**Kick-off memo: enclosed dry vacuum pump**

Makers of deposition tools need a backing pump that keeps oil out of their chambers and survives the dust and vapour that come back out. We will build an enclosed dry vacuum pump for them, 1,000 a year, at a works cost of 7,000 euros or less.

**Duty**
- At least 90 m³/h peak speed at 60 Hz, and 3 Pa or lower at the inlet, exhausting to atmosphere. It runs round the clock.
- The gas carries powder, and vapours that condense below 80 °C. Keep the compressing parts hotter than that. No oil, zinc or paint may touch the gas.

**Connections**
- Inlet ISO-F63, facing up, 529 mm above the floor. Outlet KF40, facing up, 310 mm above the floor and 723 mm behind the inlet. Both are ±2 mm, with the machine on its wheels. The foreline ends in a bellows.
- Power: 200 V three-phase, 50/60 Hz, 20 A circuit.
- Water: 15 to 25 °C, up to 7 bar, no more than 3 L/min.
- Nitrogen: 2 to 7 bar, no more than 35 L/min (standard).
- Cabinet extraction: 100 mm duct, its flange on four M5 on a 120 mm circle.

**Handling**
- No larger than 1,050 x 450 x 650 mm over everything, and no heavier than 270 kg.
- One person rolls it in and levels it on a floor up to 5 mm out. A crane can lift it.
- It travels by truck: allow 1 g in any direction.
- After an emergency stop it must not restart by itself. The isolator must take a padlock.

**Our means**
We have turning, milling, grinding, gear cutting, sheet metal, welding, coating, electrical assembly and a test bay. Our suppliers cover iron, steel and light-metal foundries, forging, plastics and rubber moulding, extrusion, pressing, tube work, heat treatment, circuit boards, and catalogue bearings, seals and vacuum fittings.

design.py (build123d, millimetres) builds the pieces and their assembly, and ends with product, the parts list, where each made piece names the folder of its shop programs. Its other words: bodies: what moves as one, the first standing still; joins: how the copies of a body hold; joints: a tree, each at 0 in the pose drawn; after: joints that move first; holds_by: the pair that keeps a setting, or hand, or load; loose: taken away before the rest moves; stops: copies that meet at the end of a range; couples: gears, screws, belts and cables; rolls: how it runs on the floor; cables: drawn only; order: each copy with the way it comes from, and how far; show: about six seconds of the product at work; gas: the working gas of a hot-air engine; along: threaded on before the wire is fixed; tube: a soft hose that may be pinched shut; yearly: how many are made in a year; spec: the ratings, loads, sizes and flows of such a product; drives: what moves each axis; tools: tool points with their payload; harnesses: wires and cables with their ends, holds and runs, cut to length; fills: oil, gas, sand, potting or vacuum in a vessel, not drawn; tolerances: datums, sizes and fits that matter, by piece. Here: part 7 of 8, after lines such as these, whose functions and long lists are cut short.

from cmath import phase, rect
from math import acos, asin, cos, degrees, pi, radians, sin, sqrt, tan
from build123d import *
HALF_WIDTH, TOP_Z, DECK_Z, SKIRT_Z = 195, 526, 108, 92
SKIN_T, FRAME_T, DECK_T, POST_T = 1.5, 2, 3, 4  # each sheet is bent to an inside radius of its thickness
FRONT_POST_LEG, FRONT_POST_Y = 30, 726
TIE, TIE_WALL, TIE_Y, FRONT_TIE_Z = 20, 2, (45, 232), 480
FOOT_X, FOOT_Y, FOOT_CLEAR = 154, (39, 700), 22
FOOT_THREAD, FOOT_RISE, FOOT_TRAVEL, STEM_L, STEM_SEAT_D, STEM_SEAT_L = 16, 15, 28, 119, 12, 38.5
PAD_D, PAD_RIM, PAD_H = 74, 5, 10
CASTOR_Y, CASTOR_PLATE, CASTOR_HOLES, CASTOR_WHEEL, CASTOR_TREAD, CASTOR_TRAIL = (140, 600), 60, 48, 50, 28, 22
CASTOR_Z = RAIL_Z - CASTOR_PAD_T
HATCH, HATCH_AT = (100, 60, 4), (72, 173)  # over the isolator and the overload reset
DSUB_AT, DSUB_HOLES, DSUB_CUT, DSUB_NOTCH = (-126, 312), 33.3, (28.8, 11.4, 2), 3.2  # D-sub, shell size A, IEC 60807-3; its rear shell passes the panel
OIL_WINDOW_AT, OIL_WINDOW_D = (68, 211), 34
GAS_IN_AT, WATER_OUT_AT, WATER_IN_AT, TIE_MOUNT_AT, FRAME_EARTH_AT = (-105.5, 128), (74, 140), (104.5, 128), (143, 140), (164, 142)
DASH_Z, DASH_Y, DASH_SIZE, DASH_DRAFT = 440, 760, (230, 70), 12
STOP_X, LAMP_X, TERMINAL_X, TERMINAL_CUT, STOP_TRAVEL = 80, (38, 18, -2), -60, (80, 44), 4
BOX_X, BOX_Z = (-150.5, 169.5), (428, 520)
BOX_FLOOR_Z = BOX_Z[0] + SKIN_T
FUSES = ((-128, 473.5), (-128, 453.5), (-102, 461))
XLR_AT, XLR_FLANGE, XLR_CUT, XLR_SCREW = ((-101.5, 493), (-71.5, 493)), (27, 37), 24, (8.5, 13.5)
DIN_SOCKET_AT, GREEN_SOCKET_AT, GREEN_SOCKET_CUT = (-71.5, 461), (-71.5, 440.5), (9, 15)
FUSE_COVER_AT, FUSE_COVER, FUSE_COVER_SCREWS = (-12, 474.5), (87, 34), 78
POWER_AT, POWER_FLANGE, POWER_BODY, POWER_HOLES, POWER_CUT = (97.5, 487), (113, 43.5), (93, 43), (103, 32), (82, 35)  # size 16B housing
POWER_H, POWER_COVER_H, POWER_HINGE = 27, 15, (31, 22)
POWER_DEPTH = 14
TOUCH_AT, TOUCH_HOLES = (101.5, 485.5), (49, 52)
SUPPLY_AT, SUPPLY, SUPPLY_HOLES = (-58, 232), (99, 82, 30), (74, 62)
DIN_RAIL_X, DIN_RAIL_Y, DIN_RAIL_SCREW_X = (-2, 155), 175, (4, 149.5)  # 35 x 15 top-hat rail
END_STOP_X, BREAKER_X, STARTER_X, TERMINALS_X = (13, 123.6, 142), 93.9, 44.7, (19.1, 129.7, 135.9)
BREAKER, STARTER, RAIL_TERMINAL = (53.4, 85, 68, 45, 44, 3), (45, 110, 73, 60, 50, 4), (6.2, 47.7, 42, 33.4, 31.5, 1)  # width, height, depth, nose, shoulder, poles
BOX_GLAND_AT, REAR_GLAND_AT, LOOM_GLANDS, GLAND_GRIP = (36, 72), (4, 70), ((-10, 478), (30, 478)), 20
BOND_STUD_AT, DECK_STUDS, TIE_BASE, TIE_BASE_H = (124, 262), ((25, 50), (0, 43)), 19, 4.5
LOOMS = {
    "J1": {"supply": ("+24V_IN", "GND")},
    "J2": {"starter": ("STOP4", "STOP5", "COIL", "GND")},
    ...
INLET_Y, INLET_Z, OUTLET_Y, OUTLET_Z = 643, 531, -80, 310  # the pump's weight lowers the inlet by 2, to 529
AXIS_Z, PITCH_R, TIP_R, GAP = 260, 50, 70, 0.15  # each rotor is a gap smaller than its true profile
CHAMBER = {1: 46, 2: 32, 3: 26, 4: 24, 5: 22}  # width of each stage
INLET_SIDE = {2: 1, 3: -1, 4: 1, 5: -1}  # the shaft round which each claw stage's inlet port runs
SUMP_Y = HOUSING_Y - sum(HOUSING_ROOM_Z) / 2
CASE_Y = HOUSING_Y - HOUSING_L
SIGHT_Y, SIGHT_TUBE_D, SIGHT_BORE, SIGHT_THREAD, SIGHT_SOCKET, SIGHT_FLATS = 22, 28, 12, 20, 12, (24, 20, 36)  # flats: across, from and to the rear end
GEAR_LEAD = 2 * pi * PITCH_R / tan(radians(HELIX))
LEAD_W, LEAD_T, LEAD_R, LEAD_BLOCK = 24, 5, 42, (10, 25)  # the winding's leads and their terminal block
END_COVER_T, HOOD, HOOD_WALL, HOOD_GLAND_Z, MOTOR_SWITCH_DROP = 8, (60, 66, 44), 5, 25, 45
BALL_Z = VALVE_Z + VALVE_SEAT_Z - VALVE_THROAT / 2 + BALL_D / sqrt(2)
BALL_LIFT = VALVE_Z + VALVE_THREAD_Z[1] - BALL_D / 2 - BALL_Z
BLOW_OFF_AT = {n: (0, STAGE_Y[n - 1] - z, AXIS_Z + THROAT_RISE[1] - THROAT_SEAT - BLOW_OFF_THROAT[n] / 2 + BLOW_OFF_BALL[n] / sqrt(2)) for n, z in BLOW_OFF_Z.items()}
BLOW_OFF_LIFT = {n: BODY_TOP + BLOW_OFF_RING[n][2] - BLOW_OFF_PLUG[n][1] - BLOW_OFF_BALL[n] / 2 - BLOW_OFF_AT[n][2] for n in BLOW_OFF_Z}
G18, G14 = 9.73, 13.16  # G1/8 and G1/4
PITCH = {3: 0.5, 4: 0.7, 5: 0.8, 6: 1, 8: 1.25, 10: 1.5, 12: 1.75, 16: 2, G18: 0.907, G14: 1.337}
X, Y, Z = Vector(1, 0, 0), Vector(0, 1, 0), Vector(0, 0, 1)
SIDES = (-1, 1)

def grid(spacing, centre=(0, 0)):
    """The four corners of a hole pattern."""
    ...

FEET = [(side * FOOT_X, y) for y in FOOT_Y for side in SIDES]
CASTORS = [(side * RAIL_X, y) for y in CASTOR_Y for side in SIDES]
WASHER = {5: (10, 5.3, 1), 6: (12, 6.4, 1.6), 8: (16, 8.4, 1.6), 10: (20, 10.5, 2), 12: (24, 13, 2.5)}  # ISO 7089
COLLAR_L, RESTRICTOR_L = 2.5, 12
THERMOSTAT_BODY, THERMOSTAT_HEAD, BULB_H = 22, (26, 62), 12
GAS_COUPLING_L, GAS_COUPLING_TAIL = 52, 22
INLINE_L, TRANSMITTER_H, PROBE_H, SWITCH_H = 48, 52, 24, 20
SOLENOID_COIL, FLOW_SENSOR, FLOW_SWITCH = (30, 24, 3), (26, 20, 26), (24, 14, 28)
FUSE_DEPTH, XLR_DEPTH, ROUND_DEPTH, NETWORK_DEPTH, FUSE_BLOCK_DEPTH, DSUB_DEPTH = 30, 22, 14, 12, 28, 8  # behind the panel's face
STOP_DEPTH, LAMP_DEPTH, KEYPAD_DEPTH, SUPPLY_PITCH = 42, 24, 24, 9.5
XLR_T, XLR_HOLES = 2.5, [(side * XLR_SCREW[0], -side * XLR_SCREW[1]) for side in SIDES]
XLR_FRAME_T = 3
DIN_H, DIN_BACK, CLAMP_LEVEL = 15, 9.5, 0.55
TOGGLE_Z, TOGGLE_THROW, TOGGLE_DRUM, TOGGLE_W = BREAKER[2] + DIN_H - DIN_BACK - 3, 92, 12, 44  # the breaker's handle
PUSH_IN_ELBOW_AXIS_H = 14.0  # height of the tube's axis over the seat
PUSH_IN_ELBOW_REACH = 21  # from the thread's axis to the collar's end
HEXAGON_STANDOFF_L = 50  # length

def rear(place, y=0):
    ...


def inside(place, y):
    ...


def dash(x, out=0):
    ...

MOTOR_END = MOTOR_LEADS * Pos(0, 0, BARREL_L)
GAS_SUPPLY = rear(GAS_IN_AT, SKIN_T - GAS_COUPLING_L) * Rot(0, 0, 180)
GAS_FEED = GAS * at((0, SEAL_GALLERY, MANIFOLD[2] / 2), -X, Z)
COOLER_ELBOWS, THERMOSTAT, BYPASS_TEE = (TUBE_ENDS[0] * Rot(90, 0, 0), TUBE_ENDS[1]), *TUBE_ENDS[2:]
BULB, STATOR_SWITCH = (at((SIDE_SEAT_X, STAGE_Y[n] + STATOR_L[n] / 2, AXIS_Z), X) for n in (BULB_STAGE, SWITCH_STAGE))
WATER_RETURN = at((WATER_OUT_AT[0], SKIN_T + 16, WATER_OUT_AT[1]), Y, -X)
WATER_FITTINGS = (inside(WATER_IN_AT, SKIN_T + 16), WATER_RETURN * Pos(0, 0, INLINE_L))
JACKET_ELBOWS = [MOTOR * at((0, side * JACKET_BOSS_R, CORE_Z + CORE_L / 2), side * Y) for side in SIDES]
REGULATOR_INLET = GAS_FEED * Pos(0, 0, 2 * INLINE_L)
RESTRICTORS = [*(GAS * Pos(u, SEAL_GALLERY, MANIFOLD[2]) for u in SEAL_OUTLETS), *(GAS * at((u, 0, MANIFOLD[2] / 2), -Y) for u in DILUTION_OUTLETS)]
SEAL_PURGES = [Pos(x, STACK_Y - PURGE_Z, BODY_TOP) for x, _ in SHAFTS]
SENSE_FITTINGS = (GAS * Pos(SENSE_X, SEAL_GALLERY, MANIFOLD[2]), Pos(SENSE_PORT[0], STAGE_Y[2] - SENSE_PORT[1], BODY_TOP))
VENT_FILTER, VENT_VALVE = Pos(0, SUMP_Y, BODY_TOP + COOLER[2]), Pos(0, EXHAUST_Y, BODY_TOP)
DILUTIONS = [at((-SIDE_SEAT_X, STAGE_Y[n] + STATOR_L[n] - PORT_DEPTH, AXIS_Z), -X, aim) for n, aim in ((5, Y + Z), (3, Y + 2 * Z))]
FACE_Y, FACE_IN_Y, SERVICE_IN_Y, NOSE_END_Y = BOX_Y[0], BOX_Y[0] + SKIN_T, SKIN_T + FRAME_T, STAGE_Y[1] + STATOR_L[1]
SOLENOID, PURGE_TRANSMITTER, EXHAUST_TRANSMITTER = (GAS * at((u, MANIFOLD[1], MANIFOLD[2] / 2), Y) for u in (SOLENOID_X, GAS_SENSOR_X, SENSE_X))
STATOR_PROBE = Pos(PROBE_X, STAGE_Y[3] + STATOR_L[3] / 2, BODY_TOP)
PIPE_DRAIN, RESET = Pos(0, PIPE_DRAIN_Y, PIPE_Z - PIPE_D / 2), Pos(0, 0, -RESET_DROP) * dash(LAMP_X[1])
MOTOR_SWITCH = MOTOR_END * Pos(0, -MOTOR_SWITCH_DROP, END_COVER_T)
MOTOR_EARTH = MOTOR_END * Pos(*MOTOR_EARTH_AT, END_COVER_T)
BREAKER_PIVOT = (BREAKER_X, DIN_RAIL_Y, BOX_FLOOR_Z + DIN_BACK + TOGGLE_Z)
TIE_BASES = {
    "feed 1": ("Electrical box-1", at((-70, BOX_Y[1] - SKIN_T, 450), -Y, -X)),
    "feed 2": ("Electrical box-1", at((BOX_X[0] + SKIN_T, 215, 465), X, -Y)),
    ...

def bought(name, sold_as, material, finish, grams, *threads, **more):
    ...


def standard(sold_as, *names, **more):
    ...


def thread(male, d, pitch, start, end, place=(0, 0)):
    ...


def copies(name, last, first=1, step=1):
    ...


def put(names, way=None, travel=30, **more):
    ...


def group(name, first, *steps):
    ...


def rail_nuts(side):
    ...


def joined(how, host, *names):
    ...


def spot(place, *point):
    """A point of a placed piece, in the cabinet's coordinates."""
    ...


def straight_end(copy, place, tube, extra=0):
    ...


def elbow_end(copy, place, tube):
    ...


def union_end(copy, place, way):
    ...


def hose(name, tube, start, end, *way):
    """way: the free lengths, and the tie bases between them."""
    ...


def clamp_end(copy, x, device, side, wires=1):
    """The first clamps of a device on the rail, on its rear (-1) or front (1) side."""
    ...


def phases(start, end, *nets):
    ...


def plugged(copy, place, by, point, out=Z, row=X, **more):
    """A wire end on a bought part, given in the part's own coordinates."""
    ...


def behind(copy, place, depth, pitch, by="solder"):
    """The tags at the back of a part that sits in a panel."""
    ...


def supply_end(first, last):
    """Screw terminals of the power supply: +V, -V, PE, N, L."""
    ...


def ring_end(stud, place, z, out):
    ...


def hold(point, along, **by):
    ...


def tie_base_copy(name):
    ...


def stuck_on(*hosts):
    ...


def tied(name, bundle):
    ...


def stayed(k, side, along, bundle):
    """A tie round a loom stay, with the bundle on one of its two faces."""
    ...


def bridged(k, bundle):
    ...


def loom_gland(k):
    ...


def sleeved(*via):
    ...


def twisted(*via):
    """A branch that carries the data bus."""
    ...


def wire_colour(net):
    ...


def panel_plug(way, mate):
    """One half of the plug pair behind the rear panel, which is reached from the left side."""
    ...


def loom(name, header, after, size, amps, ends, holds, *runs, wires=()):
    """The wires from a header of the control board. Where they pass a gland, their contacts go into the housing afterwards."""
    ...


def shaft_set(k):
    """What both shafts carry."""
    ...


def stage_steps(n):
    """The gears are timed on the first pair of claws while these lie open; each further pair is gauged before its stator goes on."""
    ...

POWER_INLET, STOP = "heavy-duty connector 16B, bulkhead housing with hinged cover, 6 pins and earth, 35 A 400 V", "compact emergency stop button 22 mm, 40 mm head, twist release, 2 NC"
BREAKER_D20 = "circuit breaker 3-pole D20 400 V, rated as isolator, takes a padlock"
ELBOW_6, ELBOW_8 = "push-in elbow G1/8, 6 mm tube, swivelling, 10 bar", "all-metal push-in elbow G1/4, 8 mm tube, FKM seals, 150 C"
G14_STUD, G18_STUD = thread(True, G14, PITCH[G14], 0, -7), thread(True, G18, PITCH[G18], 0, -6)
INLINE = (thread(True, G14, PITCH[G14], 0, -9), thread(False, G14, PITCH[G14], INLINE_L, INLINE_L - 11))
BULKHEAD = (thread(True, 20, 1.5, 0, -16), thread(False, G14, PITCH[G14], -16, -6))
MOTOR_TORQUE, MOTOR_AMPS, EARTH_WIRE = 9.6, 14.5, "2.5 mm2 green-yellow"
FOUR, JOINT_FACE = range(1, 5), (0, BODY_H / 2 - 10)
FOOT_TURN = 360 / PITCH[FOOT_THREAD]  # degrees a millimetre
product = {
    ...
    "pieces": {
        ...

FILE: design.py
        **bought("Water outlet coupling", "self-sealing quick coupling 3/8 inch, bulkhead socket", "brass", "brass", 210, *BULKHEAD),
        **bought("Water inlet coupling", "self-sealing quick coupling 3/8 inch, bulkhead plug", "brass", "brass", 110, *BULKHEAD),
        **bought("Outlet dust cap", "dust cap for a 3/8 inch coupling socket", "PVC", "#e8283c plastic", 16),
        **bought("Inlet dust cap", "dust cap for a 3/8 inch coupling plug", "PVC", "#e8283c plastic", 14),
        **bought("Tether collar", "tether band for coupling dust caps", "TPE", "#e8283c plastic", 2, flexible=True),
        **bought("Water flow switch", "water flow switch G1/4, 1 L/min, reed contact 24 V", "brass", "brass", 150, *INLINE),
        **bought("Thermostatic valve", "three-way thermostatic water valve with bleed, 8 mm compression ends, remote bulb, set to 110 C, 16 bar", "brass", "nickel", 260),
        **bought("Valve bulb", "screw-in bulb G1/8 on the capillary of the thermostatic valve", "brass", "nickel", 14, G18_STUD),
        **bought("Cooler elbow", "compression union elbow, 8 mm tube, with hose insert", "stainless steel 316", "stainless", 50),
        **bought("Return elbow", "compression union elbow, 8 mm tube", "stainless steel 316", "stainless", 48),
        **bought("Standpipe elbow", "compression elbow with standpipe, 8 mm tube", "stainless steel 316", "stainless", 36),
        **bought("Bypass tee", "compression run tee with standpipe, 8 mm tube, with hose insert", "stainless steel 316", "stainless", 52),
        **bought("Jacket elbow", ELBOW_8, "stainless steel 316", "stainless", 35, G14_STUD),
        **standard("all-metal push-in fitting G1/4, 8 mm tube, straight, FKM seals, for water and gas, 16 bar", "Water return fitting", "Water supply fitting", "Regulator fitting",
                   material="brass", finish="nickel", grams=23, threads=[G14_STUD]),
        **bought("Dilution elbow", "all-metal push-in elbow G1/8, 6 mm tube, FKM seals, 150 C", "stainless steel 316", "stainless", 22, G18_STUD),
        **standard("all-metal push-in fitting G1/8, 6 mm tube, FKM seals, 150 C", "Seal purge fitting", "Sense fitting", material="stainless steel 316", finish="stainless", grams=14,
                   threads=[G18_STUD]),
        **bought("Sense jet", "screw-in restrictor with check valve M5, jet 0.25", "stainless steel 316", "stainless", 1.7, thread(True, 5, PITCH[5], 0, -8)),
        **bought("Nitrogen coupling", "gas quick coupling 1/4 inch, bulkhead, 8 mm tube to G1/8", "stainless steel 316", "stainless", 80, thread(True, 12, 1, 0, -12),
                 thread(False, G18, PITCH[G18], GAS_COUPLING_L, GAS_COUPLING_L - 8)),
        **bought("Nitrogen elbow stud", ELBOW_6, "brass", "nickel", 8.9, G18_STUD), **bought("Nitrogen elbow", ELBOW_6, "pbt", "black plastic", 3.9),
        **bought("Nitrogen elbow collar", ELBOW_6, "pom", "#d8402c plastic", 0.3),
        **bought("Purge restrictor", "push-in restrictor with check valve G1/8, 6 mm tube", "stainless steel 316", "stainless", 24, G18_STUD),
        **bought("Purge regulator", "in-line pressure regulator G1/4, set to 1.4 bar", "aluminium", "aluminium", 110, *INLINE),
        **bought("Purge flow sensor", "in-line nitrogen flow sensor G1/4, 50 slm, 24 V, 4-20 mA", "aluminium", "black plastic", 80, *INLINE),
        **bought("Dilution solenoid valve", "screw-in solenoid valve 2/2 G1/4, closed at rest, 24 V DC 4 W", "brass", "black plastic", 110, thread(True, G14, PITCH[G14], 0, -10)),
        **bought("Purge pressure transmitter", "pressure transmitter G1/4, 0 to 10 bar, 4-20 mA, flying leads", "stainless steel", "stainless", 64, thread(True, G14, PITCH[G14], 0, -12)),
        **bought("Exhaust pressure transmitter", "pressure transmitter G1/4, 0 to 1 bar, 4-20 mA, with limit contact 24 V 1 A that opens at 0.35 bar, flying leads",
                 "stainless steel", "stainless", 64, thread(True, G14, PITCH[G14], 0, -12)),
        **bought("Stator temperature probe", "screw-in temperature probe Pt100, M8, 250 C", "stainless steel", "stainless", 18, thread(True, 8, 1.25, 0, -12)),
        **bought("Stator thermal switch", "bimetal thermostat with M4 stud, 150 C, opens when hot", "brass", "black plastic", 9, thread(True, 4, 0.7, 0, -5)),
        **bought("Motor thermal switch", "bimetal thermostat with M4 stud, 80 C, opens when hot", "brass", "black plastic", 9, thread(True, 4, 0.7, 0, -5)),
        **standard("cable gland M20 x 1.5, cable 7 to 13 mm, nylon, IP68", "Motor gland", "Box gland", material="PA6", finish="light grey plastic", grams=13,
                   threads=[thread(True, 20, 1.5, 0, -8)]),
        **bought("Loom gland", "cable gland M20 x 1.5 with reducing seal, cable 5 to 9 mm, nylon, IP68", "PA6", "light grey plastic", 13, thread(True, 20, 1.5, 0, -8)),
        **bought("Grommet", "rubber grommet for a 20 mm hole, 20 x 15, 1.5 mm panel", "rubber", "black rubber", 1.9, flexible=True),
        **bought("Emergency stop switch", STOP, "PA6", "yellow plastic", 25, thread(True, 22, 1, 0, -14)), **bought("Emergency stop button", STOP, "PA6", "red plastic", 15),
        **{name: entry for role, colour in (("Alarm", "red"), ("Warning", "orange"), ("Running", "green")) for name, entry in
           bought(f"{role} lamp", f"all-plastic LED indicator M12x1, 24 V 15 mA, {colour}", "PC", f"{colour} plastic", 6, thread(True, 12, 1, 0, -12)).items()},
        **bought("Keypad", "panel display with four keys, 24 V 1 W, serial, snap-in", "ABS", "dark grey plastic", 80),
        **bought("Reset button", "piezo push button M12x1, 24 V 1 A, closes when pressed", "aluminium", "blue plastic", 7, thread(True, 12, 1, 0, -12)),
        **bought("D socket", "D-sub 15 panel plug, solder cups", "steel", "nickel", 9),
        **bought("Jack screw", "D-sub jack screw M3", "brass", "nickel", 1, thread(True, 3, 0.5, 0, -5)),
        **bought("Fuse holder", "panel fuse holder 5 x 20 with fuse 2 A, M12x1", "PBT", "dark grey plastic", 6, thread(True, 12, 1, 0, -10)),
        **bought("Round socket", "round panel socket, 6 poles, M12x1", "brass", "nickel", 10, thread(True, 12, 1, 0, -14)),
        **bought("Stop circuit socket", "XLR panel socket, 5 poles, nickel", "zinc", "nickel", 30), **bought("Tool socket", "XLR panel socket, 5 poles, black", "zinc", "black paint", 30),
        **bought("Socket frame", "M3 mounting frame for an XLR panel socket", "steel", "zinc steel", 12, *[thread(False, 3, PITCH[3], 0, XLR_FRAME_T, place) for place in XLR_HOLES]),
        **bought("Link plug", "XLR plug, 5 poles, linked", "zinc", "#3a3230 plastic", 30),
        **bought("Network socket", "snap-in panel terminal socket, 2 poles", "PA6", "#3f9c7a plastic", 3),
        **bought("Fuse block", "panel fuse block, 6 ways with a common feed, fuses 0.5 A", "PA6-GF30 V0", "black plastic", 45),
        **bought("Power inlet", POWER_INLET, "aluminium", "#9b9ca6 paint", 210), **bought("Power inlet cover", POWER_INLET, "aluminium", "#9b9ca6 paint", 60),
        **bought("Wire plate standoff", "hexagon standoff M3 x 50, female-female, 5.5 across flats, brass", "brass", "nickel", 10, thread(False, 3, 0.5, 0, 8),
                 thread(False, 3, 0.5, HEXAGON_STANDOFF_L, HEXAGON_STANDOFF_L - 8)),
        **bought("Top-hat rail", "top-hat rail 35 x 15, 157 long", "zinc steel", "zinc steel", 78), **bought("End clamp", "end clamp for a 35 mm rail", "PA6", "grey plastic", 7),
        **bought("Circuit breaker", BREAKER_D20, "PA6-GF30 V0", "light grey plastic", 325), **bought("Breaker handle", BREAKER_D20, "PA6-GF30 V0", "black plastic", 5),
        **bought("Motor starter", "contactor 3-pole 18 A, coil 24 V DC, with overload relay 12 to 18 A", "PA6-GF30 V0", "grey plastic", 450),
        **bought("Rail terminal", "earth terminal 4 mm2, its foot bonded to the 35 mm rail", "PA6-GF30 V0", "green plastic", 9),
        **bought("Power supply", "enclosed power supply 24 V 50 W, 2.2 A, 99 x 82 x 30", "aluminium", "aluminium", 230,
                 *[thread(False, 3, 0.5, 0, 4, place) for place in grid(SUPPLY_HOLES)]),
    },
    "bodies": {
        "frame": ["Deck-1"],
        "drive rotor": ["Drive shaft-1", *shaft_set(1), "Drive gear-1", "Oil thrower-1", "Motor rotor core-1", "Motor cage-1", "Motor key-1", "Rotor end plate-1", "Rotor end screw-1"],
        "driven rotor": ["Driven shaft-1", *shaft_set(2), "Driven gear-1", "Gear hub-1", *copies("Timing screw", 6)],
        "ball": ["Check ball-1"], "blow-off ball": ["Blow-off ball-1"], "claw blow-off ball": ["Claw blow-off ball-1"], "hatch cap": ["Hatch cap-1"],
        "connector cover": ["Power inlet cover-1"], "stop button": ["Emergency stop button-1"], "breaker handle": ["Breaker handle-1"],
        "inlet cap": ["Inlet cap-1"], "outlet cap": ["Outlet cap-1"], "nitrogen elbow": ["Nitrogen elbow-1"], "release collar": ["Nitrogen elbow collar-1"],
        **{f"foot {k}": [f"Foot stem-{k}", f"Foot handwheel-{k}", f"Foot clip-{k}", f"Pad clip-{k}"] for k in FOUR}, **{f"pad {k}": [f"Foot pad-{k}"] for k in FOUR},
        **{f"fork {k}": [f"Castor fork-{k}"] for k in FOUR}, **{f"wheel {k}": [f"Castor wheel-{k}"] for k in FOUR},
    },
    "joins": [
        # Locking compound holds the dowels, the oil tube, and the screws of the shafts, seal plate, bearers, mounts and castors; no join names it
        *joined("weld", "Deck-1", *copies("Castor rail", 2), *copies("Mount pad", 4), *copies("Foot boss", 4), *copies("Upright", 4), "Front post left-1", "Front post right-1"),  # MIG
        *[join for k in (1, 2) for join in joined("weld", f"Castor rail-{k}", *copies("Castor pad", 4, k, 2))],
        *[join for rail in ("Top rail left-1", "Top rail right-1") for join in joined("weld", rail, *copies("Cross tie", 3), *copies("Lifting bar", 2))],
        *joined("weld", "Cross tie-1", *copies("Loom stay", 2)), ["Loom stay-3", "Lifting bar-1", "weld"],
        *joined("weld", "Inlet tube-1", "Inlet foot-1", "Inlet flange-1"),  # TIG, gas-tight
        *joined("weld", "Exhaust elbow-1", "Exhaust flange-1", "Pipe flange-2"),
        *joined("weld", "Exhaust pipe-1", "Exhaust bellows-1", "Pipe flange-1", "Drain boss-1", *copies("Pipe saddle", 2)),
        *[["Valve clamp-1", flange, "clamp"] for flange in ("Pipe flange-1", "Check valve cup-1")],
        *[["Bellows clamp-1", flange, "clamp"] for flange in ("Pipe flange-2", "Exhaust bellows-1")],
        *joined("glue", "Cooler tube-1", "Cooler-1"), *[join for k in (1, 2) for join in joined("glue", f"Stator tube-{k}", *copies("Stator cooler", 4, k, 2))],
        *joined("crimp", "Cooler tube-1", *copies("Cooler elbow", 2)),  # the fittings' nuts swage ferrules onto the tubes
        *joined("crimp", "Stator tube-1", "Thermostatic valve-1", "Return elbow-1"), *joined("crimp", "Stator tube-2", "Bypass tee-1", "Standpipe elbow-1"),
        ["Thermostatic valve-1", "Bypass tee-1", "crimp"], ["Return elbow-1", "Standpipe elbow-1", "crimp"], *joined("press", "Top cover-1", *copies("Duct clinch nut", 4)),
        *[[f"Foot handwheel-{k}", f"Foot stem-{k}", "press"] for k in FOUR], *joined("snap", "Bearing housing-1", *copies("Bearing circlip", 2)),
        *[join for k, host in enumerate((*(f"Stator {n}-1" for n in INLET_SIDE), "Exhaust housing-1", "Bearing housing-1"))
          for join in joined("press", host, *copies("Dowel", 3 * k + 3, 3 * k + 1))], *joined("press", "Bearing housing-1", *copies("Dowel", 20, 19)),
        *[join for k, host in ((1, "Drive shaft-1"), (2, "Driven shaft-1")) for join in joined("press", host, f"Front bearing inner ring-{k}", f"Rear bearing inner ring-{k}")],
        *joined("press", "Exhaust housing-1", *copies("Gas seal", 2)), *joined("press", "Seal plate-1", *copies("Oil seal", 2)),
        ["Motor seal-1", "Gear case-1", "press"], ["Oil tube-1", "Bearing housing-1", "press"], ["Motor stator core-1", "Motor housing-1", "press"],
        *joined("glue", "Motor winding-1", "Front potting-1", "Rear potting-1"),  # poured round it
        *joined("glue", "Side cover left-1", *copies("Cover seal", 2)), *joined("glue", "Side cover right-1", *copies("Cover seal", 4, 3)),
        ["Side handle-1", "Side cover left-1", "snap"], ["Side handle-2", "Side cover right-1", "snap"], ["Keypad-1", "Front cover-1", "snap"],
        ["Blanking plug-1", "Rear panel-1", "snap"], ["Tie mount-1", "Service plate-1", "snap"], ["Network socket-1", "Electrical box-1", "snap"],
        *joined("press", "Rear panel-1", *copies("Guard clinch nut", 3)), ["Guard cheek-1", "Outlet guard-1", "weld"],
        ["Guard plate clinch nut-1", "Outlet guard-1", "press"], ["Guard plate clinch nut-2", "Guard cheek-1", "press"],
        *joined("press", "Service plate-1", "Frame earth stud-1", *copies("Service plate clinch nut", 4)),
        *joined("press", "Deck-1", *copies("Deck clinch nut", 4), *copies("Saddle clinch nut", 4), *copies("Bellows guard clinch nut", 4)),
        *[join for k in (1, 2) for join in joined("crimp", f"Cross tie-{k}", *copies("Rivet nut", 4, k, 2))], *joined("press", "Top rail left-1", *copies("Manifold clinch nut", 2)),
        *[join for side, rail in zip(SIDES, ("Top rail left-1", "Top rail right-1")) for step in rail_nuts(side) for join in joined("press", rail, *step["put"])],
        *joined("press", "Water outlet coupling-1", "Outlet dust cap-1", "Tether collar-1"), ["Inlet dust cap-1", "Water inlet coupling-1", "press"],
        *joined("press", "Electrical box-1", *copies("Box clinch nut", 6), *copies("Floor clinch nut", 4), *copies("Earth stud", 2), *copies("Board standoff", 6),
                *copies("Fuse block stud", 2), *copies("Lid clinch nut", 4)),
        *joined("press", "Deck-1", *copies("Earth stud", 4, 3)), *[[tie_base_copy(name), host, "glue"] for name, (host, _) in TIE_BASES.items()],
        ["Grommet-1", "Mains wire plate-1", "snap"], ["Link plug-1", "Stop circuit socket-1", "press"], *joined("clamp", "Top-hat rail-1", *copies("End clamp", 3)),
    ],
    "joints": [
        {"name": "drive shaft", "type": "hinge", "on": "frame", "moves": "drive rotor", "at": [-PITCH_R, SUMP_Y, AXIS_Z], "axis": [0, -1, 0]},
        {"name": "driven shaft", "type": "hinge", "on": "frame", "moves": "driven rotor", "at": [PITCH_R, SUMP_Y, AXIS_Z], "axis": [0, -1, 0]},
        {"name": "check valve", "type": "slide", "on": "frame", "moves": "ball", "at": [0, OUTLET_Y, BALL_Z], "axis": [0, 0, 1], "range": [0, BALL_LIFT], "holds_by": "load"},
        *[{"name": f"{name} valve", "type": "slide", "on": "frame", "moves": f"{name} ball", "at": list(BLOW_OFF_AT[n]), "axis": [0, 0, 1], "range": [0, BLOW_OFF_LIFT[n]],
           "holds_by": "load"} for n, name in ((2, "blow-off"), (3, "claw blow-off"))],
        {"name": "connector cover", "type": "hinge", "on": "frame", "moves": "connector cover", "axis": [-1, 0, 0], "range": [0, 90], "holds_by": "hand",
         "at": [POWER_AT[0], FACE_Y - POWER_HINGE[1], POWER_AT[1] + POWER_HINGE[0]]},
        {"name": "emergency stop", "type": "slide", "on": "frame", "moves": "stop button", "at": [STOP_X, DASH_Y, DASH_Z], "axis": [0, -1, 0], "range": [0, STOP_TRAVEL],
         "holds_by": ["Emergency stop switch-1", "Emergency stop button-1"]},
        {"name": "breaker", "type": "hinge", "on": "frame", "moves": "breaker handle", "at": list(BREAKER_PIVOT), "axis": [-1, 0, 0], "range": [0, TOGGLE_THROW],
         "holds_by": ["Circuit breaker-1", "Breaker handle-1"]},
        {"name": "nitrogen elbow", "type": "hinge", "on": "frame", "moves": "nitrogen elbow", "at": spot(GAS_SUPPLY), "axis": [0, -1, 0],
         "holds_by": ["Nitrogen elbow stud-1", "Nitrogen elbow-1"]},
        {"name": "tube release", "type": "slide", "on": "nitrogen elbow", "moves": "release collar", "axis": [1, 0, 0], "range": [0, 1], "holds_by": "hand",
         "at": spot(GAS_SUPPLY, PUSH_IN_ELBOW_REACH, 0, PUSH_IN_ELBOW_AXIS_H)},  # its own grab ring springs it back
        {"name": "inlet cap", "type": "slide", "on": "frame", "moves": "inlet cap", "at": [0, INLET_Y, INLET_Z], "axis": [0, 0, 1], "range": [0, 60], "loose": True},
        {"name": "outlet cap", "type": "slide", "on": "frame", "moves": "outlet cap", "at": [0, OUTLET_Y, OUTLET_Z], "axis": [0, 0, 1], "range": [0, 60], "loose": True},
        {"name": "hatch cap", "type": "slide", "on": "frame", "moves": "hatch cap", "at": [*HATCH_AT, TOP_Z], "axis": [0, 0, 1], "range": [0, 60], "loose": True},
        *[{"name": f"foot {k}", "type": "screw", "on": "frame", "moves": f"foot {k}", "at": [x, y, SKIRT_Z], "axis": [0, 0, -1], "pitch": PITCH[FOOT_THREAD],
           "range": [-FOOT_RISE * FOOT_TURN, FOOT_TRAVEL * FOOT_TURN]} for k, (x, y) in zip(FOUR, FEET)],
        *[{"name": f"pad {k}", "type": "hinge", "on": f"foot {k}", "moves": f"pad {k}", "at": [x, y, FOOT_CLEAR + PAD_H], "axis": [0, 0, 1]} for k, (x, y) in zip(FOUR, FEET)],
        *[{"name": f"swivel {k}", "type": "hinge", "on": "frame", "moves": f"fork {k}", "at": [x, y, CASTOR_Z - 10], "axis": [0, 0, 1]} for k, (x, y) in zip(FOUR, CASTORS)],
        *[{"name": f"wheel {k}", "type": "hinge", "on": f"fork {k}", "moves": f"wheel {k}", "at": [x, y + CASTOR_TRAIL, CASTOR_WHEEL / 2], "axis": [1, 0, 0]}
          for k, (x, y) in zip(FOUR, CASTORS)],
    ],
    "stops": [
        *[{"joint": f"foot {k}", "at": FOOT_TRAVEL * FOOT_TURN, "between": [f"Foot clip-{k}", "Deck-1"]} for k in FOUR],
        {"joint": "check valve", "at": 0, "between": ["Check ball-1", "Check valve cup-1"]},
        {"joint": "check valve", "at": BALL_LIFT, "between": ["Check ball-1", "Ball spider-1"]},
        {"joint": "blow-off valve", "at": 0, "between": ["Blow-off ball-1", "Stator 2-1"]},
        {"joint": "blow-off valve", "at": BLOW_OFF_LIFT[2], "between": ["Blow-off ball-1", "Blow-off plug-1"]},
        {"joint": "claw blow-off valve", "at": 0, "between": ["Claw blow-off ball-1", "Stator 3-1"]},
        {"joint": "claw blow-off valve", "at": BLOW_OFF_LIFT[3], "between": ["Claw blow-off ball-1", "Claw blow-off plug-1"]},
        *[{"joint": "connector cover", "at": angle, "between": ["Power inlet cover-1", "Power inlet-1"]} for angle in (0, 90)],
        *[{"joint": "emergency stop", "at": travel, "between": ["Emergency stop button-1", "Emergency stop switch-1"]} for travel in (0, STOP_TRAVEL)],
        *[{"joint": "breaker", "at": angle, "between": ["Breaker handle-1", "Circuit breaker-1"]} for angle in (0, TOGGLE_THROW)],
    ],
    "couples": [{"follows": "driven shaft", "drive": "drive shaft", "ratio": -1, "between": ["Driven gear-1", "Drive gear-1"]}],
    # With ports 16 wide the gas would take about 8 N m with the inlet on air and both blow-off valves open, 9 while the inlet passes 600 mbar,
    # and 4 at 10 mbar. Ports 12 wide take more, which is still to be worked out.
    "drives": [{"joint": "drive shaft", "by": ["Motor winding-1", "Motor rotor core-1"], "rated": MOTOR_TORQUE, "peak": 2.5 * MOTOR_TORQUE, "speed": 21000, "brake": False}],
    "tools": [{"on": "Inlet flange-1", "at": [0, INLET_Y, INLET_Z], "payload_kg": 10}],  # the foreline's bellows and valve
    "rolls": {"along": [0, -1, 0], "wheels": [[f"wheel {k}", f"Castor wheel-{k}"] for k in FOUR]},
    "fills": [{"in": "Bearing housing-1", "of": "mineral oil", "litres": 0.75}],
    # Supplies: 200 V three-phase, 14.5 A, from the power inlet through the breaker (D20); 24 V DC, 2.2 A, from the power supply,
    # which takes L1 and L2 behind the breaker through fuse holders 1 and 2. The 24 V pass fuse holder 3, then the fuse block's six ways:
    # accessory socket, gate valve socket, dilution solenoid, sensors, dashboard and stop chain. The board makes its own 5 V.
    # Motor, 3.5 kW: motor starter with overload relay, motor cable 4 x 2.5 mm2. Earth: inlet, rail terminals, box, deck, power supply, motor, and a bond from motor to deck.
    # Service plate, lid and steel covers carry no mains, and are earthed through their screws, on masked seats.
    # Starter coil, 24 V 0.25 A: stop button, link plug, exhaust pressure contact, stator and motor thermal switches, overload contact, a self-holding relay
    # and the controller's relay, in series. After any break the self-holding relay stays open until the reset button is pressed.
    # Sensor loom: dilution solenoid (4 W), stator probe (Pt100), stator thermal switch, both pressure transmitters and the purge flow sensor (4-20 mA).
    # Dashboard loom: stop and reset buttons, three lamps, keypad (RS-485). Rear loom: motor thermal switch, water flow switch, and the D socket
    # with the tool's run command and two status contacts. Socket loom: link plug, gate valve, accessory and network (RS-485) sockets.
    "cables": [  # tethers of the dust caps
        {"d": 3, "finish": "#e8283c plastic", "through": [["frame", [WATER_OUT_AT[0] - 4, -14, WATER_OUT_AT[1] + 12.4], [0, -1, 0.5]],
                                                          ["frame", [WATER_OUT_AT[0], -70, WATER_OUT_AT[1] + 19], [0, -1, -0.1]],
                                                          ["frame", [WATER_OUT_AT[0], -104, WATER_OUT_AT[1] + 6.5], [0, -1, -1]]]},
        {"d": 3, "finish": "#e8283c plastic", "through": [["frame", [WATER_OUT_AT[0] + 2, -14, WATER_OUT_AT[1] + 12.8], [1, -1, 0.3]],
                                                          ["frame", [WATER_IN_AT[0] - 9, -48, WATER_IN_AT[1] + 20], [0.5, -1, -0.35]],
                                                          ["frame", [WATER_IN_AT[0], -78, WATER_IN_AT[1] + 6.2], [0.2, -1, -0.8]]]},
    ],
    "harnesses": [
        {"name": "Mains", "after": "@switchgear",
         "ends": {"inlet": {"on": "Power inlet-1", "by": "ferrule", "at": spot(inside(TOUCH_AT, FACE_Y + POWER_DEPTH)), "out": [0, 1, 0], "row": [1, 0, 0], "pitch": 6},
                  "breaker": clamp_end("Circuit breaker-1", BREAKER_X, BREAKER, -1, 3), "earth": clamp_end("Rail terminal-2", TERMINALS_X[1], RAIL_TERMINAL, -1)},
         "holds": {"fork": {"at": spot(inside(TOUCH_AT, 72)), "along": [0, 1, 0]}},
         "runs": [["inlet", 52, "fork"], ["fork", 65, "breaker"], ["fork", 90, "earth"]],
         "wires": [*phases("inlet", "breaker", "L1", "L2", "L3"), ["PE", "inlet.4", "earth.1", EARTH_WIRE]]},
        {"name": "Starter and supply feed", "after": "Supply screw-1",
         "ends": {"breaker": clamp_end("Circuit breaker-1", BREAKER_X, BREAKER, 1, 3), "starter": clamp_end("Motor starter-1", STARTER_X, STARTER, 1, 3),
                  "earth": clamp_end("Rail terminal-1", TERMINALS_X[0], RAIL_TERMINAL, 1), "supply": supply_end(3, 5),
                  **{f"fuse{k}": behind(f"Fuse holder-{k}", rear(FUSES[k - 1], FACE_Y), FUSE_DEPTH, 5) for k in (1, 2)}},
         "holds": {"fork": hold((-15, 279, 450), -X), **{f"tie{k}": tied(f"feed {k}", 8) for k in (1, 2, 3)}},
         "runs": [["breaker", 95, "starter"], ["starter", 85, "fork"], ["supply", 54, "fork"], ["earth", 54, "supply"], ["fork", 57, "tie1", 120, "tie2", 110, "tie3"],
                  ["tie3", 85, "fuse1"], ["tie3", 85, "fuse2"]],
         "wires": [*phases("breaker", "starter", "1L1", "1L2", "1L3"), ["PE", "earth.1", "supply.1", "0.75 mm2 green-yellow"],
                   *[wire for k, colour in ((1, "brown"), (2, "black")) for wire in (
                       [f"1L{k}", f"starter.{k}", f"fuse{k}.1", f"2.5 mm2 {colour} silicone", 0.5], [f"2L{k}", f"fuse{k}.2", f"supply.{4 - k}", f"0.75 mm2 {colour}", 0.5])]]},
        {"name": "Box bond", "after": "@switchgear",
         "ends": {"rail": clamp_end("Rail terminal-2", TERMINALS_X[1], RAIL_TERMINAL, 1),
                  "stud": ring_end("Earth stud-2", BOND_STUD_AT, BOX_FLOOR_Z, -Y)},
         "runs": [["rail", 64, "stud"]], "wires": [["PE", "rail.1", "stud.1", EARTH_WIRE]]},

        {"name": "Motor", "after": "@electrical box",
         "ends": {"starter": clamp_end("Motor starter-1", STARTER_X, STARTER, -1, 3), "earth": clamp_end("Rail terminal-1", TERMINALS_X[0], RAIL_TERMINAL, -1),
                  "motor": {"on": "Motor winding-1", "by": "ferrule", "at": spot(MOTOR_END, 0, LEAD_BLOCK[1], HOOD_GLAND_Z), "out": [1, 0, 0],
                            "row": [0, 0, 1], "pitch": 5, "after": "@motor"}},
         "holds": {"fork": {"at": [*BOX_GLAND_AT, BOX_FLOOR_Z + 12], "along": [0, 0, -1]},
                   "box": {"by": "Box gland-1", "at": [*BOX_GLAND_AT, BOX_Z[0] - GLAND_GRIP], "along": [0, 0, -1]}, "stay": stayed(2, 1, 75, 10),
                   "hood": {"by": "Motor gland-1", "at": spot(MOTOR_END, 0, HOOD[1] + GLAND_GRIP, HOOD_GLAND_Z), "along": [-1, 0, 0]}},
         "runs": [["starter", 61, "fork"], ["earth", 85, "fork"], ["fork", 34, "box"], {"via": ["box", 96, "stay", 96, "hood"], "cover": "sleeve"}, ["hood", 58, "motor"]],
         "wires": [*phases("starter", "motor", "U", "V", "W"), ["PE", "earth.1", "motor.4", EARTH_WIRE]]},
        {"name": "Pump bond", "after": "Mount screw-1",  # earths the pump across its rubber mounts
         "ends": {"motor": plugged("Motor earth screw-1", MOTOR_EARTH, "ring M5", (0, 0, WASHER[5][2]), X, Z, after="Motor earth screw-1"),
                  "deck": ring_end("Earth stud-4", DECK_STUDS[1], DECK_Z, -X)},
         "runs": [["motor", 105, "deck"]], "wires": [["PE", "motor.1", "deck.1", EARTH_WIRE]]},
        loom("Board feed", "J1", "Supply screw-1", "0.75 mm2", 2, {"supply": supply_end(1, 2)}, {}, ["board", 110, [5, 190, 478], "supply"]),
        loom("Starter coil", "J2", "Supply screw-1", "AWG22", 0.25,
             {"starter": plugged("Motor starter-1", Pos(STARTER_X, DIN_RAIL_Y, BOX_FLOOR_Z + DIN_H), "ferrule", (0, -STARTER[1] / 2, STARTER[4] - 4), -Y, pitch=9)},
             {}, ["board", 135, [5, 102, 490], "starter"]),
        loom("Fuse loom", "J7", "Supply screw-1", "AWG22", 2, {"fuses": behind("Fuse block-1", rear(FUSE_COVER_AT, FACE_Y), FUSE_BLOCK_DEPTH, 8)}, {}, ["board", 80, "fuses"]),
        loom("Socket loom", "J6", "Supply screw-1", "AWG22", 1,
             {"fuse": behind("Fuse holder-3", rear(FUSES[2], FACE_Y), FUSE_DEPTH, 5), "link": behind("Stop circuit socket-1", rear(XLR_AT[0], FACE_Y), XLR_DEPTH, 4),
              "gate": behind("Tool socket-1", rear(XLR_AT[1], FACE_Y), XLR_DEPTH, 4), "accessory": behind("Round socket-1", rear(DIN_SOCKET_AT, FACE_Y), ROUND_DEPTH, 2.5),
              "network": behind("Network socket-1", rear(GREEN_SOCKET_AT, FACE_Y), NETWORK_DEPTH, 4)},
             {"fork": hold((-88, 62, 478), -Y)},
             ["board", 41, "fork"], *[["fork", length, end] for end, length in (("fuse", 39), ("link", 45), ("gate", 46))],
             twisted("fork", 55, "accessory"), twisted("fork", 70, "network")),
        loom("Rear loom", "J4", "Box screw-1", "AWG22", 0.25,
             {"tool": panel_plug(Z, "Panel lead.plug"), "motor": plugged("Motor thermal switch-1", MOTOR_SWITCH, "flag", (0, 0, SWITCH_H), -Y, pitch=10),
              "water": plugged("Water flow switch-1", WATER_RETURN, "lead", (FLOW_SWITCH[1] / 2, FLOW_SWITCH[2] - 6, INLINE_L / 2), X, Z, pitch=2),
              "rail": clamp_end("Rail terminal-3", TERMINALS_X[2], RAIL_TERMINAL, -1), "deck": ring_end("Earth stud-3", DECK_STUDS[0], DECK_Z, Y)},
             {"top": hold((*REAR_GLAND_AT, BOX_FLOOR_Z + 14), -Z), "floor": tied("earth", 4), "gland": loom_gland(3), "fork": hold((*REAR_GLAND_AT, 385), -Z), "tie": tied("rear", 6),
              "left": stayed(1, 1, 50, 6), "low": stayed(1, 1, 105, 3), "right": stayed(2, -1, 105, 6),
              "tube": hold((OIL_WINDOW_AT[0] - SIGHT_TUBE_D / 2 - 3, 85, OIL_WINDOW_AT[1]), -Y, tie="Sight tube-1")},
             ["board", 55, "top", 36, "gland", 23, "fork"], ["rail", 90, "floor", 115, [18, 88, 456], "top"], sleeved("fork", 125, "tie", 115, "left"),
             sleeved("fork", 120, "right", 130, [54, 100, 245], "tube"), ["left", 130, "tool"], ["left", 56, "low", 80, "motor"],
             ["tube", 95, "water"], ["tube", 150, "deck"], wires=[["PE", "rail.1", "deck.1", EARTH_WIRE]]),
        {"name": "Panel lead", "after": tie_base_copy("panel lead"),  # soldered to the socket on the bench
         "ends": {"socket": behind("D socket-1", rear(DSUB_AT), DSUB_DEPTH, 2.77), "plug": panel_plug(-Z, "Rear loom.tool")},
         "holds": {"tie": tied("panel lead", 5)}, "runs": [["socket", 62, "tie", 56, "plug"]],
         "wires": [[net, f"plug.{pin}", f"socket.{pin}", f"AWG22 {wire_colour(net)}", 0.25] for pin, net in enumerate(LOOMS["J4"]["tool"], 1)]},
        loom("Sensor loom", "J3", "Box screw-1", "AWG22 silicone", 0.25,
             {"solenoid": plugged("Dilution solenoid valve-1", SOLENOID, "lead", (0, -SOLENOID_COIL[1] / 2, 30), -Y, pitch=4),
              "purge": plugged("Purge pressure transmitter-1", PURGE_TRANSMITTER, "lead", (0, 0, TRANSMITTER_H), pitch=2),
              "flow": plugged("Purge flow sensor-1", GAS_FEED, "M8 4", (0, FLOW_SENSOR[2], INLINE_L / 2), Y, Z, exit=list(X)),
              "exhaust": plugged("Exhaust pressure transmitter-1", EXHAUST_TRANSMITTER, "lead", (0, 0, TRANSMITTER_H), pitch=2),
              "probe": plugged("Stator temperature probe-1", STATOR_PROBE, "lead", (0, 0, PROBE_H), pitch=2),
              "stator": plugged("Stator thermal switch-1", STATOR_SWITCH, "flag", (0, 0, SWITCH_H), Y, pitch=10)},
             {"bridge": bridged(1, 8), "gland": loom_gland(1), "tie": tied("sensors", 8),
              "stay": stayed(3, -1, 60, 5), "gas": hold((-95, 505, 480), -X), "rail": tied("exhaust pressure", 4),
              "bar": tied("stator switch 1", 4), "side": tied("stator switch 2", 4)},
             sleeved("board", 55, "bridge", 140, "gland", 135, "tie", 105, "gas"),
             sleeved("tie", 76, "stay"), ["stay", 140, "probe"], ["tie", 149, "bar", 149, "side", 145, "stator"],
             ["gas", 100, "flow"], ["gas", 115, "purge"], ["gas", 140, "solenoid"], ["gas", 140, "rail", 72, "exhaust"]),
        loom("Dashboard loom", "J5", "Box screw-1", "AWG22", 0.25,
             {"stop": behind("Emergency stop switch-1", dash(STOP_X), STOP_DEPTH, 8, "spade 2.8"), "reset": behind("Reset button-1", RESET, LAMP_DEPTH, 5, "spade 2.8"),
              **{role.lower(): behind(f"{role} lamp-1", dash(x), LAMP_DEPTH, 5, "spade 2.8") for role, x in zip(("Alarm", "Warning", "Running"), LAMP_X)},
              "keypad": plugged("Keypad-1", dash(TERMINAL_X), "JST XH 4", (0, 0, -KEYPAD_DEPTH), -Z)},
             {"bridge": bridged(2, 7), "gland": loom_gland(2), **{f"tie{k}": tied(f"dashboard {k}", 8) for k in (1, 2, 3)},
              **{name: hold((x, FRONT_POST_Y - TIE / 2 - 4, FRONT_TIE_Z), -X, tie="Cross tie-3") for name, x in (("corner", 135), ("middle", 70), ("last", 0))}},
             sleeved("board", 55, "bridge", 135, "gland", 142, "tie1", 140, "tie2", 111, "tie3", 98, "corner", 66, "middle"), ["corner", 110, "stop"],
             *[["middle", length, end] for end, length in (("alarm", 90), ("warning", 105), ("running", 120), ("reset", 105))], twisted("middle", 71, "last", 112, "keypad")),
        hose("Water supply", 8, straight_end("Water supply fitting-1", WATER_FITTINGS[0], 8), elbow_end("Jacket elbow-1", JACKET_ELBOWS[0], 8),
             84, "water supply", 110),
        hose("Water to bearings", 8, elbow_end("Jacket elbow-2", JACKET_ELBOWS[1], 8), union_end("Cooler elbow-1", COOLER_ELBOWS[0], Z),
             118, "water to bearings", 160),
        hose("Water to stators", 8, union_end("Cooler elbow-2", COOLER_ELBOWS[1], Z), union_end("Thermostatic valve-1", THERMOSTAT, Z), 190),
        hose("Water return", 8, union_end("Bypass tee-1", BYPASS_TEE, Y), straight_end("Water return fitting-1", WATER_FITTINGS[1], 8),
             145, "water return 1", 106, "water return 2", 116, "water return 3", 141, "water return 4", 138, "water return 5", 134, "water return 6", 107),
        hose("Nitrogen supply", 8, {"on": "Nitrogen coupling-1", "by": "fitting", "at": spot(inside(GAS_IN_AT, SKIN_T + GAS_COUPLING_TAIL)), "out": [0, 1, 0]},
             straight_end("Regulator fitting-1", REGULATOR_INLET, 8), 148, "nitrogen 1", 121, "nitrogen 2", 130, "nitrogen 3", 136, "nitrogen 4", 99),
        *[hose(f"Seal purge {k + 1}", 6, straight_end(f"Purge restrictor-{k + 1}", RESTRICTORS[k], 6, RESTRICTOR_L),
               straight_end(f"Seal purge fitting-{k + 1}", SEAL_PURGES[k], 6), length) for k, length in enumerate((150, 260))],
        *[hose(f"Dilution {k + 1}", 6, straight_end(f"Purge restrictor-{k + 3}", RESTRICTORS[k + 2], 6, RESTRICTOR_L),
               elbow_end(f"Dilution elbow-{k + 1}", DILUTIONS[k], 6), length) for k, length in enumerate((135, 93))],
        hose("Exhaust sense", 6, *(straight_end(f"Sense fitting-{k + 1}", place, 6) for k, place in enumerate(SENSE_FITTINGS)), 195),
        hose("Gear case vent", 6, straight_end("Vent filter-1", VENT_FILTER, 6, RESTRICTOR_L), straight_end("Vent check valve-1", VENT_VALVE, 6, RESTRICTOR_L), 150),
        {"name": "Capillary", "after": "Valve bulb-1", "runs": [["valve", 150, [169, 430, 342], [169, 473, 286], "bulb"]],
         "ends": {"valve": {"on": "Thermostatic valve-1", "by": "fitting", "at": spot(THERMOSTAT, THERMOSTAT_HEAD[0] / 2, 20 - THERMOSTAT_HEAD[1], 0), "out": list(X)},
                  "bulb": {"on": "Valve bulb-1", "by": "fitting", "at": spot(BULB, 0, 0, BULB_H), "out": list(X)}},
         "cables": [{"kind": "copper capillary tube 2x1", "d": 2, "from": "valve", "to": "bulb"}]},
    ],
    "order": [
        *[group(f"shaft {k}", name, put([f"Front bearing outer ring-{k}", f"Front bearing inner ring-{k}"], -Y, 300), put(f"Bearing nut-{k}", -Y, 300))
          for k, name in ((1, "Drive shaft-1"), (2, "Driven shaft-1"))],
        group("seal plate", "Seal plate-1", put(copies("Oil seal", 2), -Y), put("Seal plate O-ring-1", Y)),
        group("exhaust housing", "Exhaust housing-1", put(copies("Gas seal", 2), -Y), put("Rodding plug sealing ring-1", X), put("Rodding plug-1", X), put("Tell-tale plug-1", -Z)),
        *[group(f"stator {n}", f"Stator {n}-1", put(f"Stator O-ring-{n}", -Y)) for n in CHAMBER],
        group("motor", "Motor housing-1", put(["Motor stator core-1", "Motor winding-1"], -Y, 150), put(["Front potting-1", "Rear potting-1"], in_place="poured"),
              put(copies("Jacket O-ring", 2), -Y, 130), put("Motor jacket-1", -Y, 140)),
        group("inlet", "Inlet foot-1", put("Inlet tube-1", Z), put("Inlet flange-1", Z), put("Inlet O-ring-1", -Z)),
        group("exhaust elbow", "Exhaust elbow-1", put("Pipe flange-2", -Y), put("Exhaust flange-1", Z), put("Exhaust O-ring-1", Z)),
        group("bearing cooler", "Cooler-1", put("Cooler tube-1", -X, 220), put(copies("Cooler elbow", 2), X), put("Vent filter-1", Z)),
        group("thermostat", "Thermostatic valve-1", put("Bypass tee-1", Y)),
        group("return bend", "Return elbow-1", put("Standpipe elbow-1", Y)),
        *[group(f"stator cooler {k}", f"Stator tube-{k}", put(copies("Stator cooler", 4, k, 2), X, 220)) for k in (1, 2)],
        group("pump", "Bearing housing-1", put("Oil tube-1", -Y), put("@shaft 1", Y, 320), put("@shaft 2", Y, 320), put("@seal plate", Y, 320),
              put(copies("Screw sealing ring", 8), Y), put(copies("Seal plate screw", 8), Y), put(copies("Bearing circlip", 2), -Y, 220), put(copies("Preload ring", 2), -Y, 220),
              *[put([f"Rear bearing outer ring-{k}", f"Rear bearing inner ring-{k}"], -Y, 200) for k in (1, 2)],
              put("Gear key-1", Z, 15), put("Gear key-2", -Z, 15), put("Drive gear-1", -Y, 200), put("Gear hub-1", -Y, 200),
              put("Driven gear-1", -Y, 60, lead=-GEAR_LEAD, at=[PITCH_R, CASE_Y, AXIS_Z]), put("Oil thrower-1", -Y, 200), put(copies("Gear nut", 2), -Y, 200),
              put(["Housing O-ring-1", *copies("Dowel", 18, 16), *copies("Tie rod", 4)], Y, 320), put("@exhaust housing", Y, 330), put(copies("Rotor shim", 2), Y, 280),
              *[step for n in (5, 4, 3, 2, 1) for step in stage_steps(n)], put(copies("Tie rod washer", 4), Y), put(copies("Tie rod nut", 4), Y),
              put(["Housing O-ring-2", *copies("Dowel", 20, 19)], -Y, 200), put("Gear case-1", -Y, 200),
              put(copies("Gear case screw", 4), -Y, 80), put("Motor seal-1", -Y, 130), put("Motor key-1", Z, 15), put(["Motor rotor core-1", "Motor cage-1"], -Y, 100),
              put("Rotor end plate-1", -Y), put("Rotor end screw-1", -Y), put("@motor", -Y, 140), put(copies("Motor screw", 4), -Y, 160), put("Motor cover-1", -Y),
              put([*copies("Motor cover screw", 4), "Motor thermal switch-1", "Motor earth washer-1"], -Y), put("Motor earth screw-1", -Y),
              put("Motor gland-1", X), put("Jacket elbow-2", Z), put("Jacket elbow-1", -Z),
              put("Sight sealing ring-1", -Y), put("Sight tube-1", -Y), put("Sight sealing ring-2", -Y), put("Sight glass-1", -Y),
              put("Oil plug sealing ring-1", Z), put("Oil plug-1", Z), put("Oil plug sealing ring-2", -Z), put("Oil plug-2", -Z),
              put([*copies("Seal purge fitting", 2), "Vent check valve-1", "Sense fitting-2", "Stator temperature probe-1"], Z), put(copies("Dilution elbow", 2), -X),
              *[put([f"Blow-off {part}-1", f"Claw blow-off {part}-1"], Z, 50) for part in ("ball", "plug sealing ring", "plug")],
              put("Cooler O-ring-1", Z), put("@bearing cooler", Z), put("@stator cooler 1", -X, 300), put("@stator cooler 2", -X, 300),
              put(copies("Cooler screw", 12), Z, 40), put(copies("Cooler screw", 20, 13), -Z, 40), put("@thermostat", X), put("@return bend", X),
              put(["Valve bulb-1", "Stator thermal switch-1"], X), put("@inlet", Z), put(copies("Inlet screw", 4), Z),
              put("@exhaust elbow", -Z), put(copies("Exhaust washer", 2), -Z), put(copies("Exhaust screw", 2), -Z),
              put(copies("Heat break", 4), -Z), put(copies("Bearer", 2), -Z), put(copies("Heat break", 8, 5), -Z), put(copies("Bearer washer", 4), -Z),
              put(copies("Bearer screw", 4), -Z, 50)),
        group("exhaust", "Exhaust pipe-1", put("Drain boss-1", -Z), put(copies("Pipe saddle", 2), -Z, 60), put("Exhaust bellows-1", Y), put("Pipe flange-1", Z),
              put("Drain plug-1", -Z)),
        group("check valve", "Check valve cup-1", put("Check ball-1", Z, 70), put("Valve O-ring-1", Z), put("Ball spider-1", Z), put("Outlet flange-1", Z)),
        *[group(f"foot {k}", f"Foot stem-{k}", put(f"Foot handwheel-{k}", -Z, 60), put(f"Foot pad-{k}", -Z), put(f"Pad clip-{k}", path=[[-8.5, 0, 0], [0, 0, -20]])) for k in FOUR],
        group("service plate", "Service plate-1", put(["Frame earth stud-1", *copies("Service plate clinch nut", 4)], Y), put("Frame earth washer-1", -Y), put("Frame earth nut-1", -Y),
              put(["Water outlet coupling-1", "Water inlet coupling-1", "Nitrogen coupling-1", "Tie mount-1"], -Y),
              put([*copies("Water coupling nut", 2), "Nitrogen coupling nut-1"], Y), put(["Water flow switch-1", "Water supply fitting-1"], Y), put("Water return fitting-1", Y),
              put(["Nitrogen elbow stud-1", "Nitrogen elbow-1", "Nitrogen elbow collar-1"], -Y), put("Tether collar-1", in_place="tied"),  # stretched on
              put(["Outlet dust cap-1", "Inlet dust cap-1"], -Y, 40)),
        group("gas module", "Gas manifold-1", put("Sense jet-1", Y, 45), put(copies("Manifold plug", 2), Y), put([*copies("Purge restrictor", 2), "Sense fitting-1"], X),
              put(copies("Purge restrictor", 4, 3), -Z), put(["Purge pressure transmitter-1", "Exhaust pressure transmitter-1"], Z), put("Dilution solenoid valve-1", Z),
              put("Purge flow sensor-1", -Y), put("Purge regulator-1", -Y), put("Regulator fitting-1", -Y)),
        group("right rail", "Top rail right-1", *rail_nuts(1)),
        group("top frame", "Top rail left-1", *rail_nuts(-1), put([*copies("Cross tie", 3), *copies("Lifting bar", 2)], X), put("@right rail", X),
              put(copies("Loom stay", 2), -Z), put("Loom stay-3", Y),
              put(copies("Manifold clinch nut", 2), -X), put("@gas module", -Z, 120), put(copies("Manifold screw", 2), X, 45),
              *stuck_on("Lifting bar-1", "Top rail left-1", "Top rail right-1"), put(copies("Rivet nut", 4), Z)),
        group("switchgear", "Top-hat rail-1", *[put(name, X, 160) for name in ("End clamp-1", "Rail terminal-1", "Motor starter-1", ["Circuit breaker-1", "Breaker handle-1"],
                                                                                "End clamp-2", *copies("Rail terminal", 3, 2), "End clamp-3")]),
        group("electrical box", "Electrical box-1", put([*copies("Box clinch nut", 6), "Earth stud-1"], Y),
              *[put(copies("Lid clinch nut", 3 + side, 2 + side), path=[[0, 0, -5], [-side * 20, 0, 0], [0, 0, 30]]) for side in SIDES],
              put(copies("Fuse block stud", 2), -Y), put("Fuse block-1", Y), put(copies("Fuse block nut", 2), Y), *stuck_on("Electrical box-1"),
              put([*copies("Floor clinch nut", 4), "Earth stud-2", *copies("Board standoff", 6), "Box gland-1", "Loom gland-3"], -Z),
              put(["Box gland nut-1", "Loom gland nut-3", "Earth washer-2"], Z), put("Earth nut-2", Z),
              put([*copies("Fuse holder", 3), "Round socket-1", "Stop circuit socket-1", "Tool socket-1", "Network socket-1", "Fuse cover-1", "Earth washer-1"], -Y, 40),
              put(["Power inlet-1", "Power inlet cover-1"], -Y), put([*copies("Socket nut", 4), *copies("Socket frame", 2), *copies("Wire plate standoff", 4)], Y, 40),
              put([*copies("Socket screw", 4), *copies("Fuse cover screw", 2), *copies("Power inlet screw", 4), *copies("Standoff screw", 4), "Earth nut-1", "Link plug-1"], -Y, 50),
              put("Mains wire plate-1", Y), put([*copies("Wire plate screw", 4), "Grommet-1", *copies("Loom gland", 2)], Y), put(copies("Loom gland nut", 2), -Y, 15),
              put("@switchgear", Z, 100), put(["Power supply-1", "Control board-1"], Z, 100), put("Loom bridge-1", Z, 100),
              put([*copies("Top-hat rail screw", 2), *copies("Loom bridge screw", 2), *copies("Board screw", 6)], Z, 100), put(copies("Supply screw", 4), -Z)),
        group("rear panel", "Rear panel-1", put(copies("Guard clinch nut", 3), Y), put(["D socket-1", "Blanking plug-1"], -Y), put(copies("Jack screw", 2), -Y),
              put(copies("Jack screw nut", 2), Y), *stuck_on("Rear panel-1")),
        group("left cover", "Side cover left-1", put("Side handle-1", -X), put(copies("Cover seal", 2), X)),
        group("right cover", "Side cover right-1", put("Side handle-2", X), put(copies("Cover seal", 4, 3), -X)),
        group("guard", "Outlet guard-1", put("Guard cheek-1", X), put(copies("Guard plate clinch nut", 2), -Z)),
        group("front cover", "Front cover-1", put(["Emergency stop switch-1", "Emergency stop button-1"], Y, 80),
              put(["Alarm lamp-1", "Warning lamp-1", "Running lamp-1", "Reset button-1", "Keypad-1"], Y, 60),
              put(["Stop switch nut-1", "Reset button nut-1", *copies("Lamp nut", 3)], -Y, 50)),
        group("top cover", "Top cover-1", put(copies("Duct clinch nut", 4), -Z)),

        put("Deck-1"), put(copies("Deck clinch nut", 4), -Z), put([*copies("Saddle clinch nut", 4), *copies("Bellows guard clinch nut", 4)], Z),
        put([*copies("Castor rail", 2), *copies("Foot boss", 4), *copies("Earth stud", 4, 3)], -Z), put(copies("Castor pad", 4), -Z),
        put([*copies("Mount pad", 4), *copies("Earth washer", 4, 3)], Z), put(copies("Earth nut", 4, 3), Z),
        put([*copies("Upright", 2), "Front post left-1"], -X, 40), put([*copies("Upright", 4, 3), "Front post right-1"], X, 40),
        *[put([f"Castor plate-{k}", f"Castor fork-{k}", f"Castor wheel-{k}"], -Z) for k in FOUR], put(copies("Castor screw", 16), -Z, 12),
        *[put(f"@foot {k}", -Z, 70) for k in FOUR], put(copies("Foot clip", 4), path=[[-18, 0, 0], [0, 0, 420]]),
        *[put([f"Mount stud plate-{k}", f"Mount rubber-{k}", f"Mount nut plate-{k}"], Z) for k in FOUR],
        *stuck_on("Deck-1", *copies("Upright", 4)),
        put("@service plate", Z), put(copies("Service plate screw", 4), Z), put("@pump", path=[[0, 0, 480]]),
        put(copies("Snubber strap", 4, 1, 2), -X, 50), put(copies("Snubber strap", 4, 2, 2), X, 50), put(copies("Snubber screw", 8), Z),
        *[put(copies("Snubber bush", 4, k, 2), path=[[0, 0, 20], [60 * side, 0, 0]]) for k, side in enumerate(SIDES, 1)], put(copies("Mount screw", 4), Z, 40),
        put(["Centring ring-2", "Centring ring seal-2"], path=[[0, -10, 0], [0, 0, -30]]),
        put("@exhaust", path=[[0, -6, 0], [0, 0, -2], [0, -320, 0]]),  # pipe and bellows go in and out at the rear, with the machine on the floor
        put(["Bellows clamp-1", "Bellows clamp bolt-1"], in_place="opened"),
        put([*copies("Pillar washer", 2), *copies("Saddle washer", 2)], -Z), put([*copies("Shield pillar", 2), *copies("Saddle screw", 2)], -Z),
        put("Bellows guard-1", path=[[0, 0, -16], [0, 600, 0]]), put(copies("Bellows guard washer", 4), -Z), put(copies("Bellows guard screw", 4), -Z),
        put("@top frame", Z, 160), put(copies("Frame screw", 6), -X), put(copies("Frame screw", 12, 7), X),
        put("@electrical box", Z, 110), put(copies("Box screw", 4), Z, 100),
        put("Box lid-1", Z), put(copies("Lid screw", 4), Z), put(copies("Lifting eye", 2), Z),
        put("@rear panel", path=[[0, -44, 0], [0, 0, 420]]), put(copies("Rear panel washer", 4), -Y), put(copies("Rear panel screw", 4), -Y),
        put("@left cover", -X, 50), put(copies("Side cover screw", 6), -X), put("@right cover", X, 50), put(copies("Side cover screw", 12, 7), X),
        put("@top cover", Z, 60), put("Front top cover-1", Z, 60), put(copies("Top cover screw", 12), Z),
        put("@front cover", Y, 60), put(copies("Front cover screw", 6), Y), put("Pipe shield-1", -Z, 80), put(copies("Shield screw", 2), -Y),
        put(copies("Pillar washer", 4, 3), -Z, 15), put(copies("Pillar screw", 2), -Z, 15),
        put(["Centring ring-1", "Centring ring seal-1"], Z), put("@check valve", Z), put(["Valve clamp-1", "Valve clamp bolt-1"], in_place="opened"),
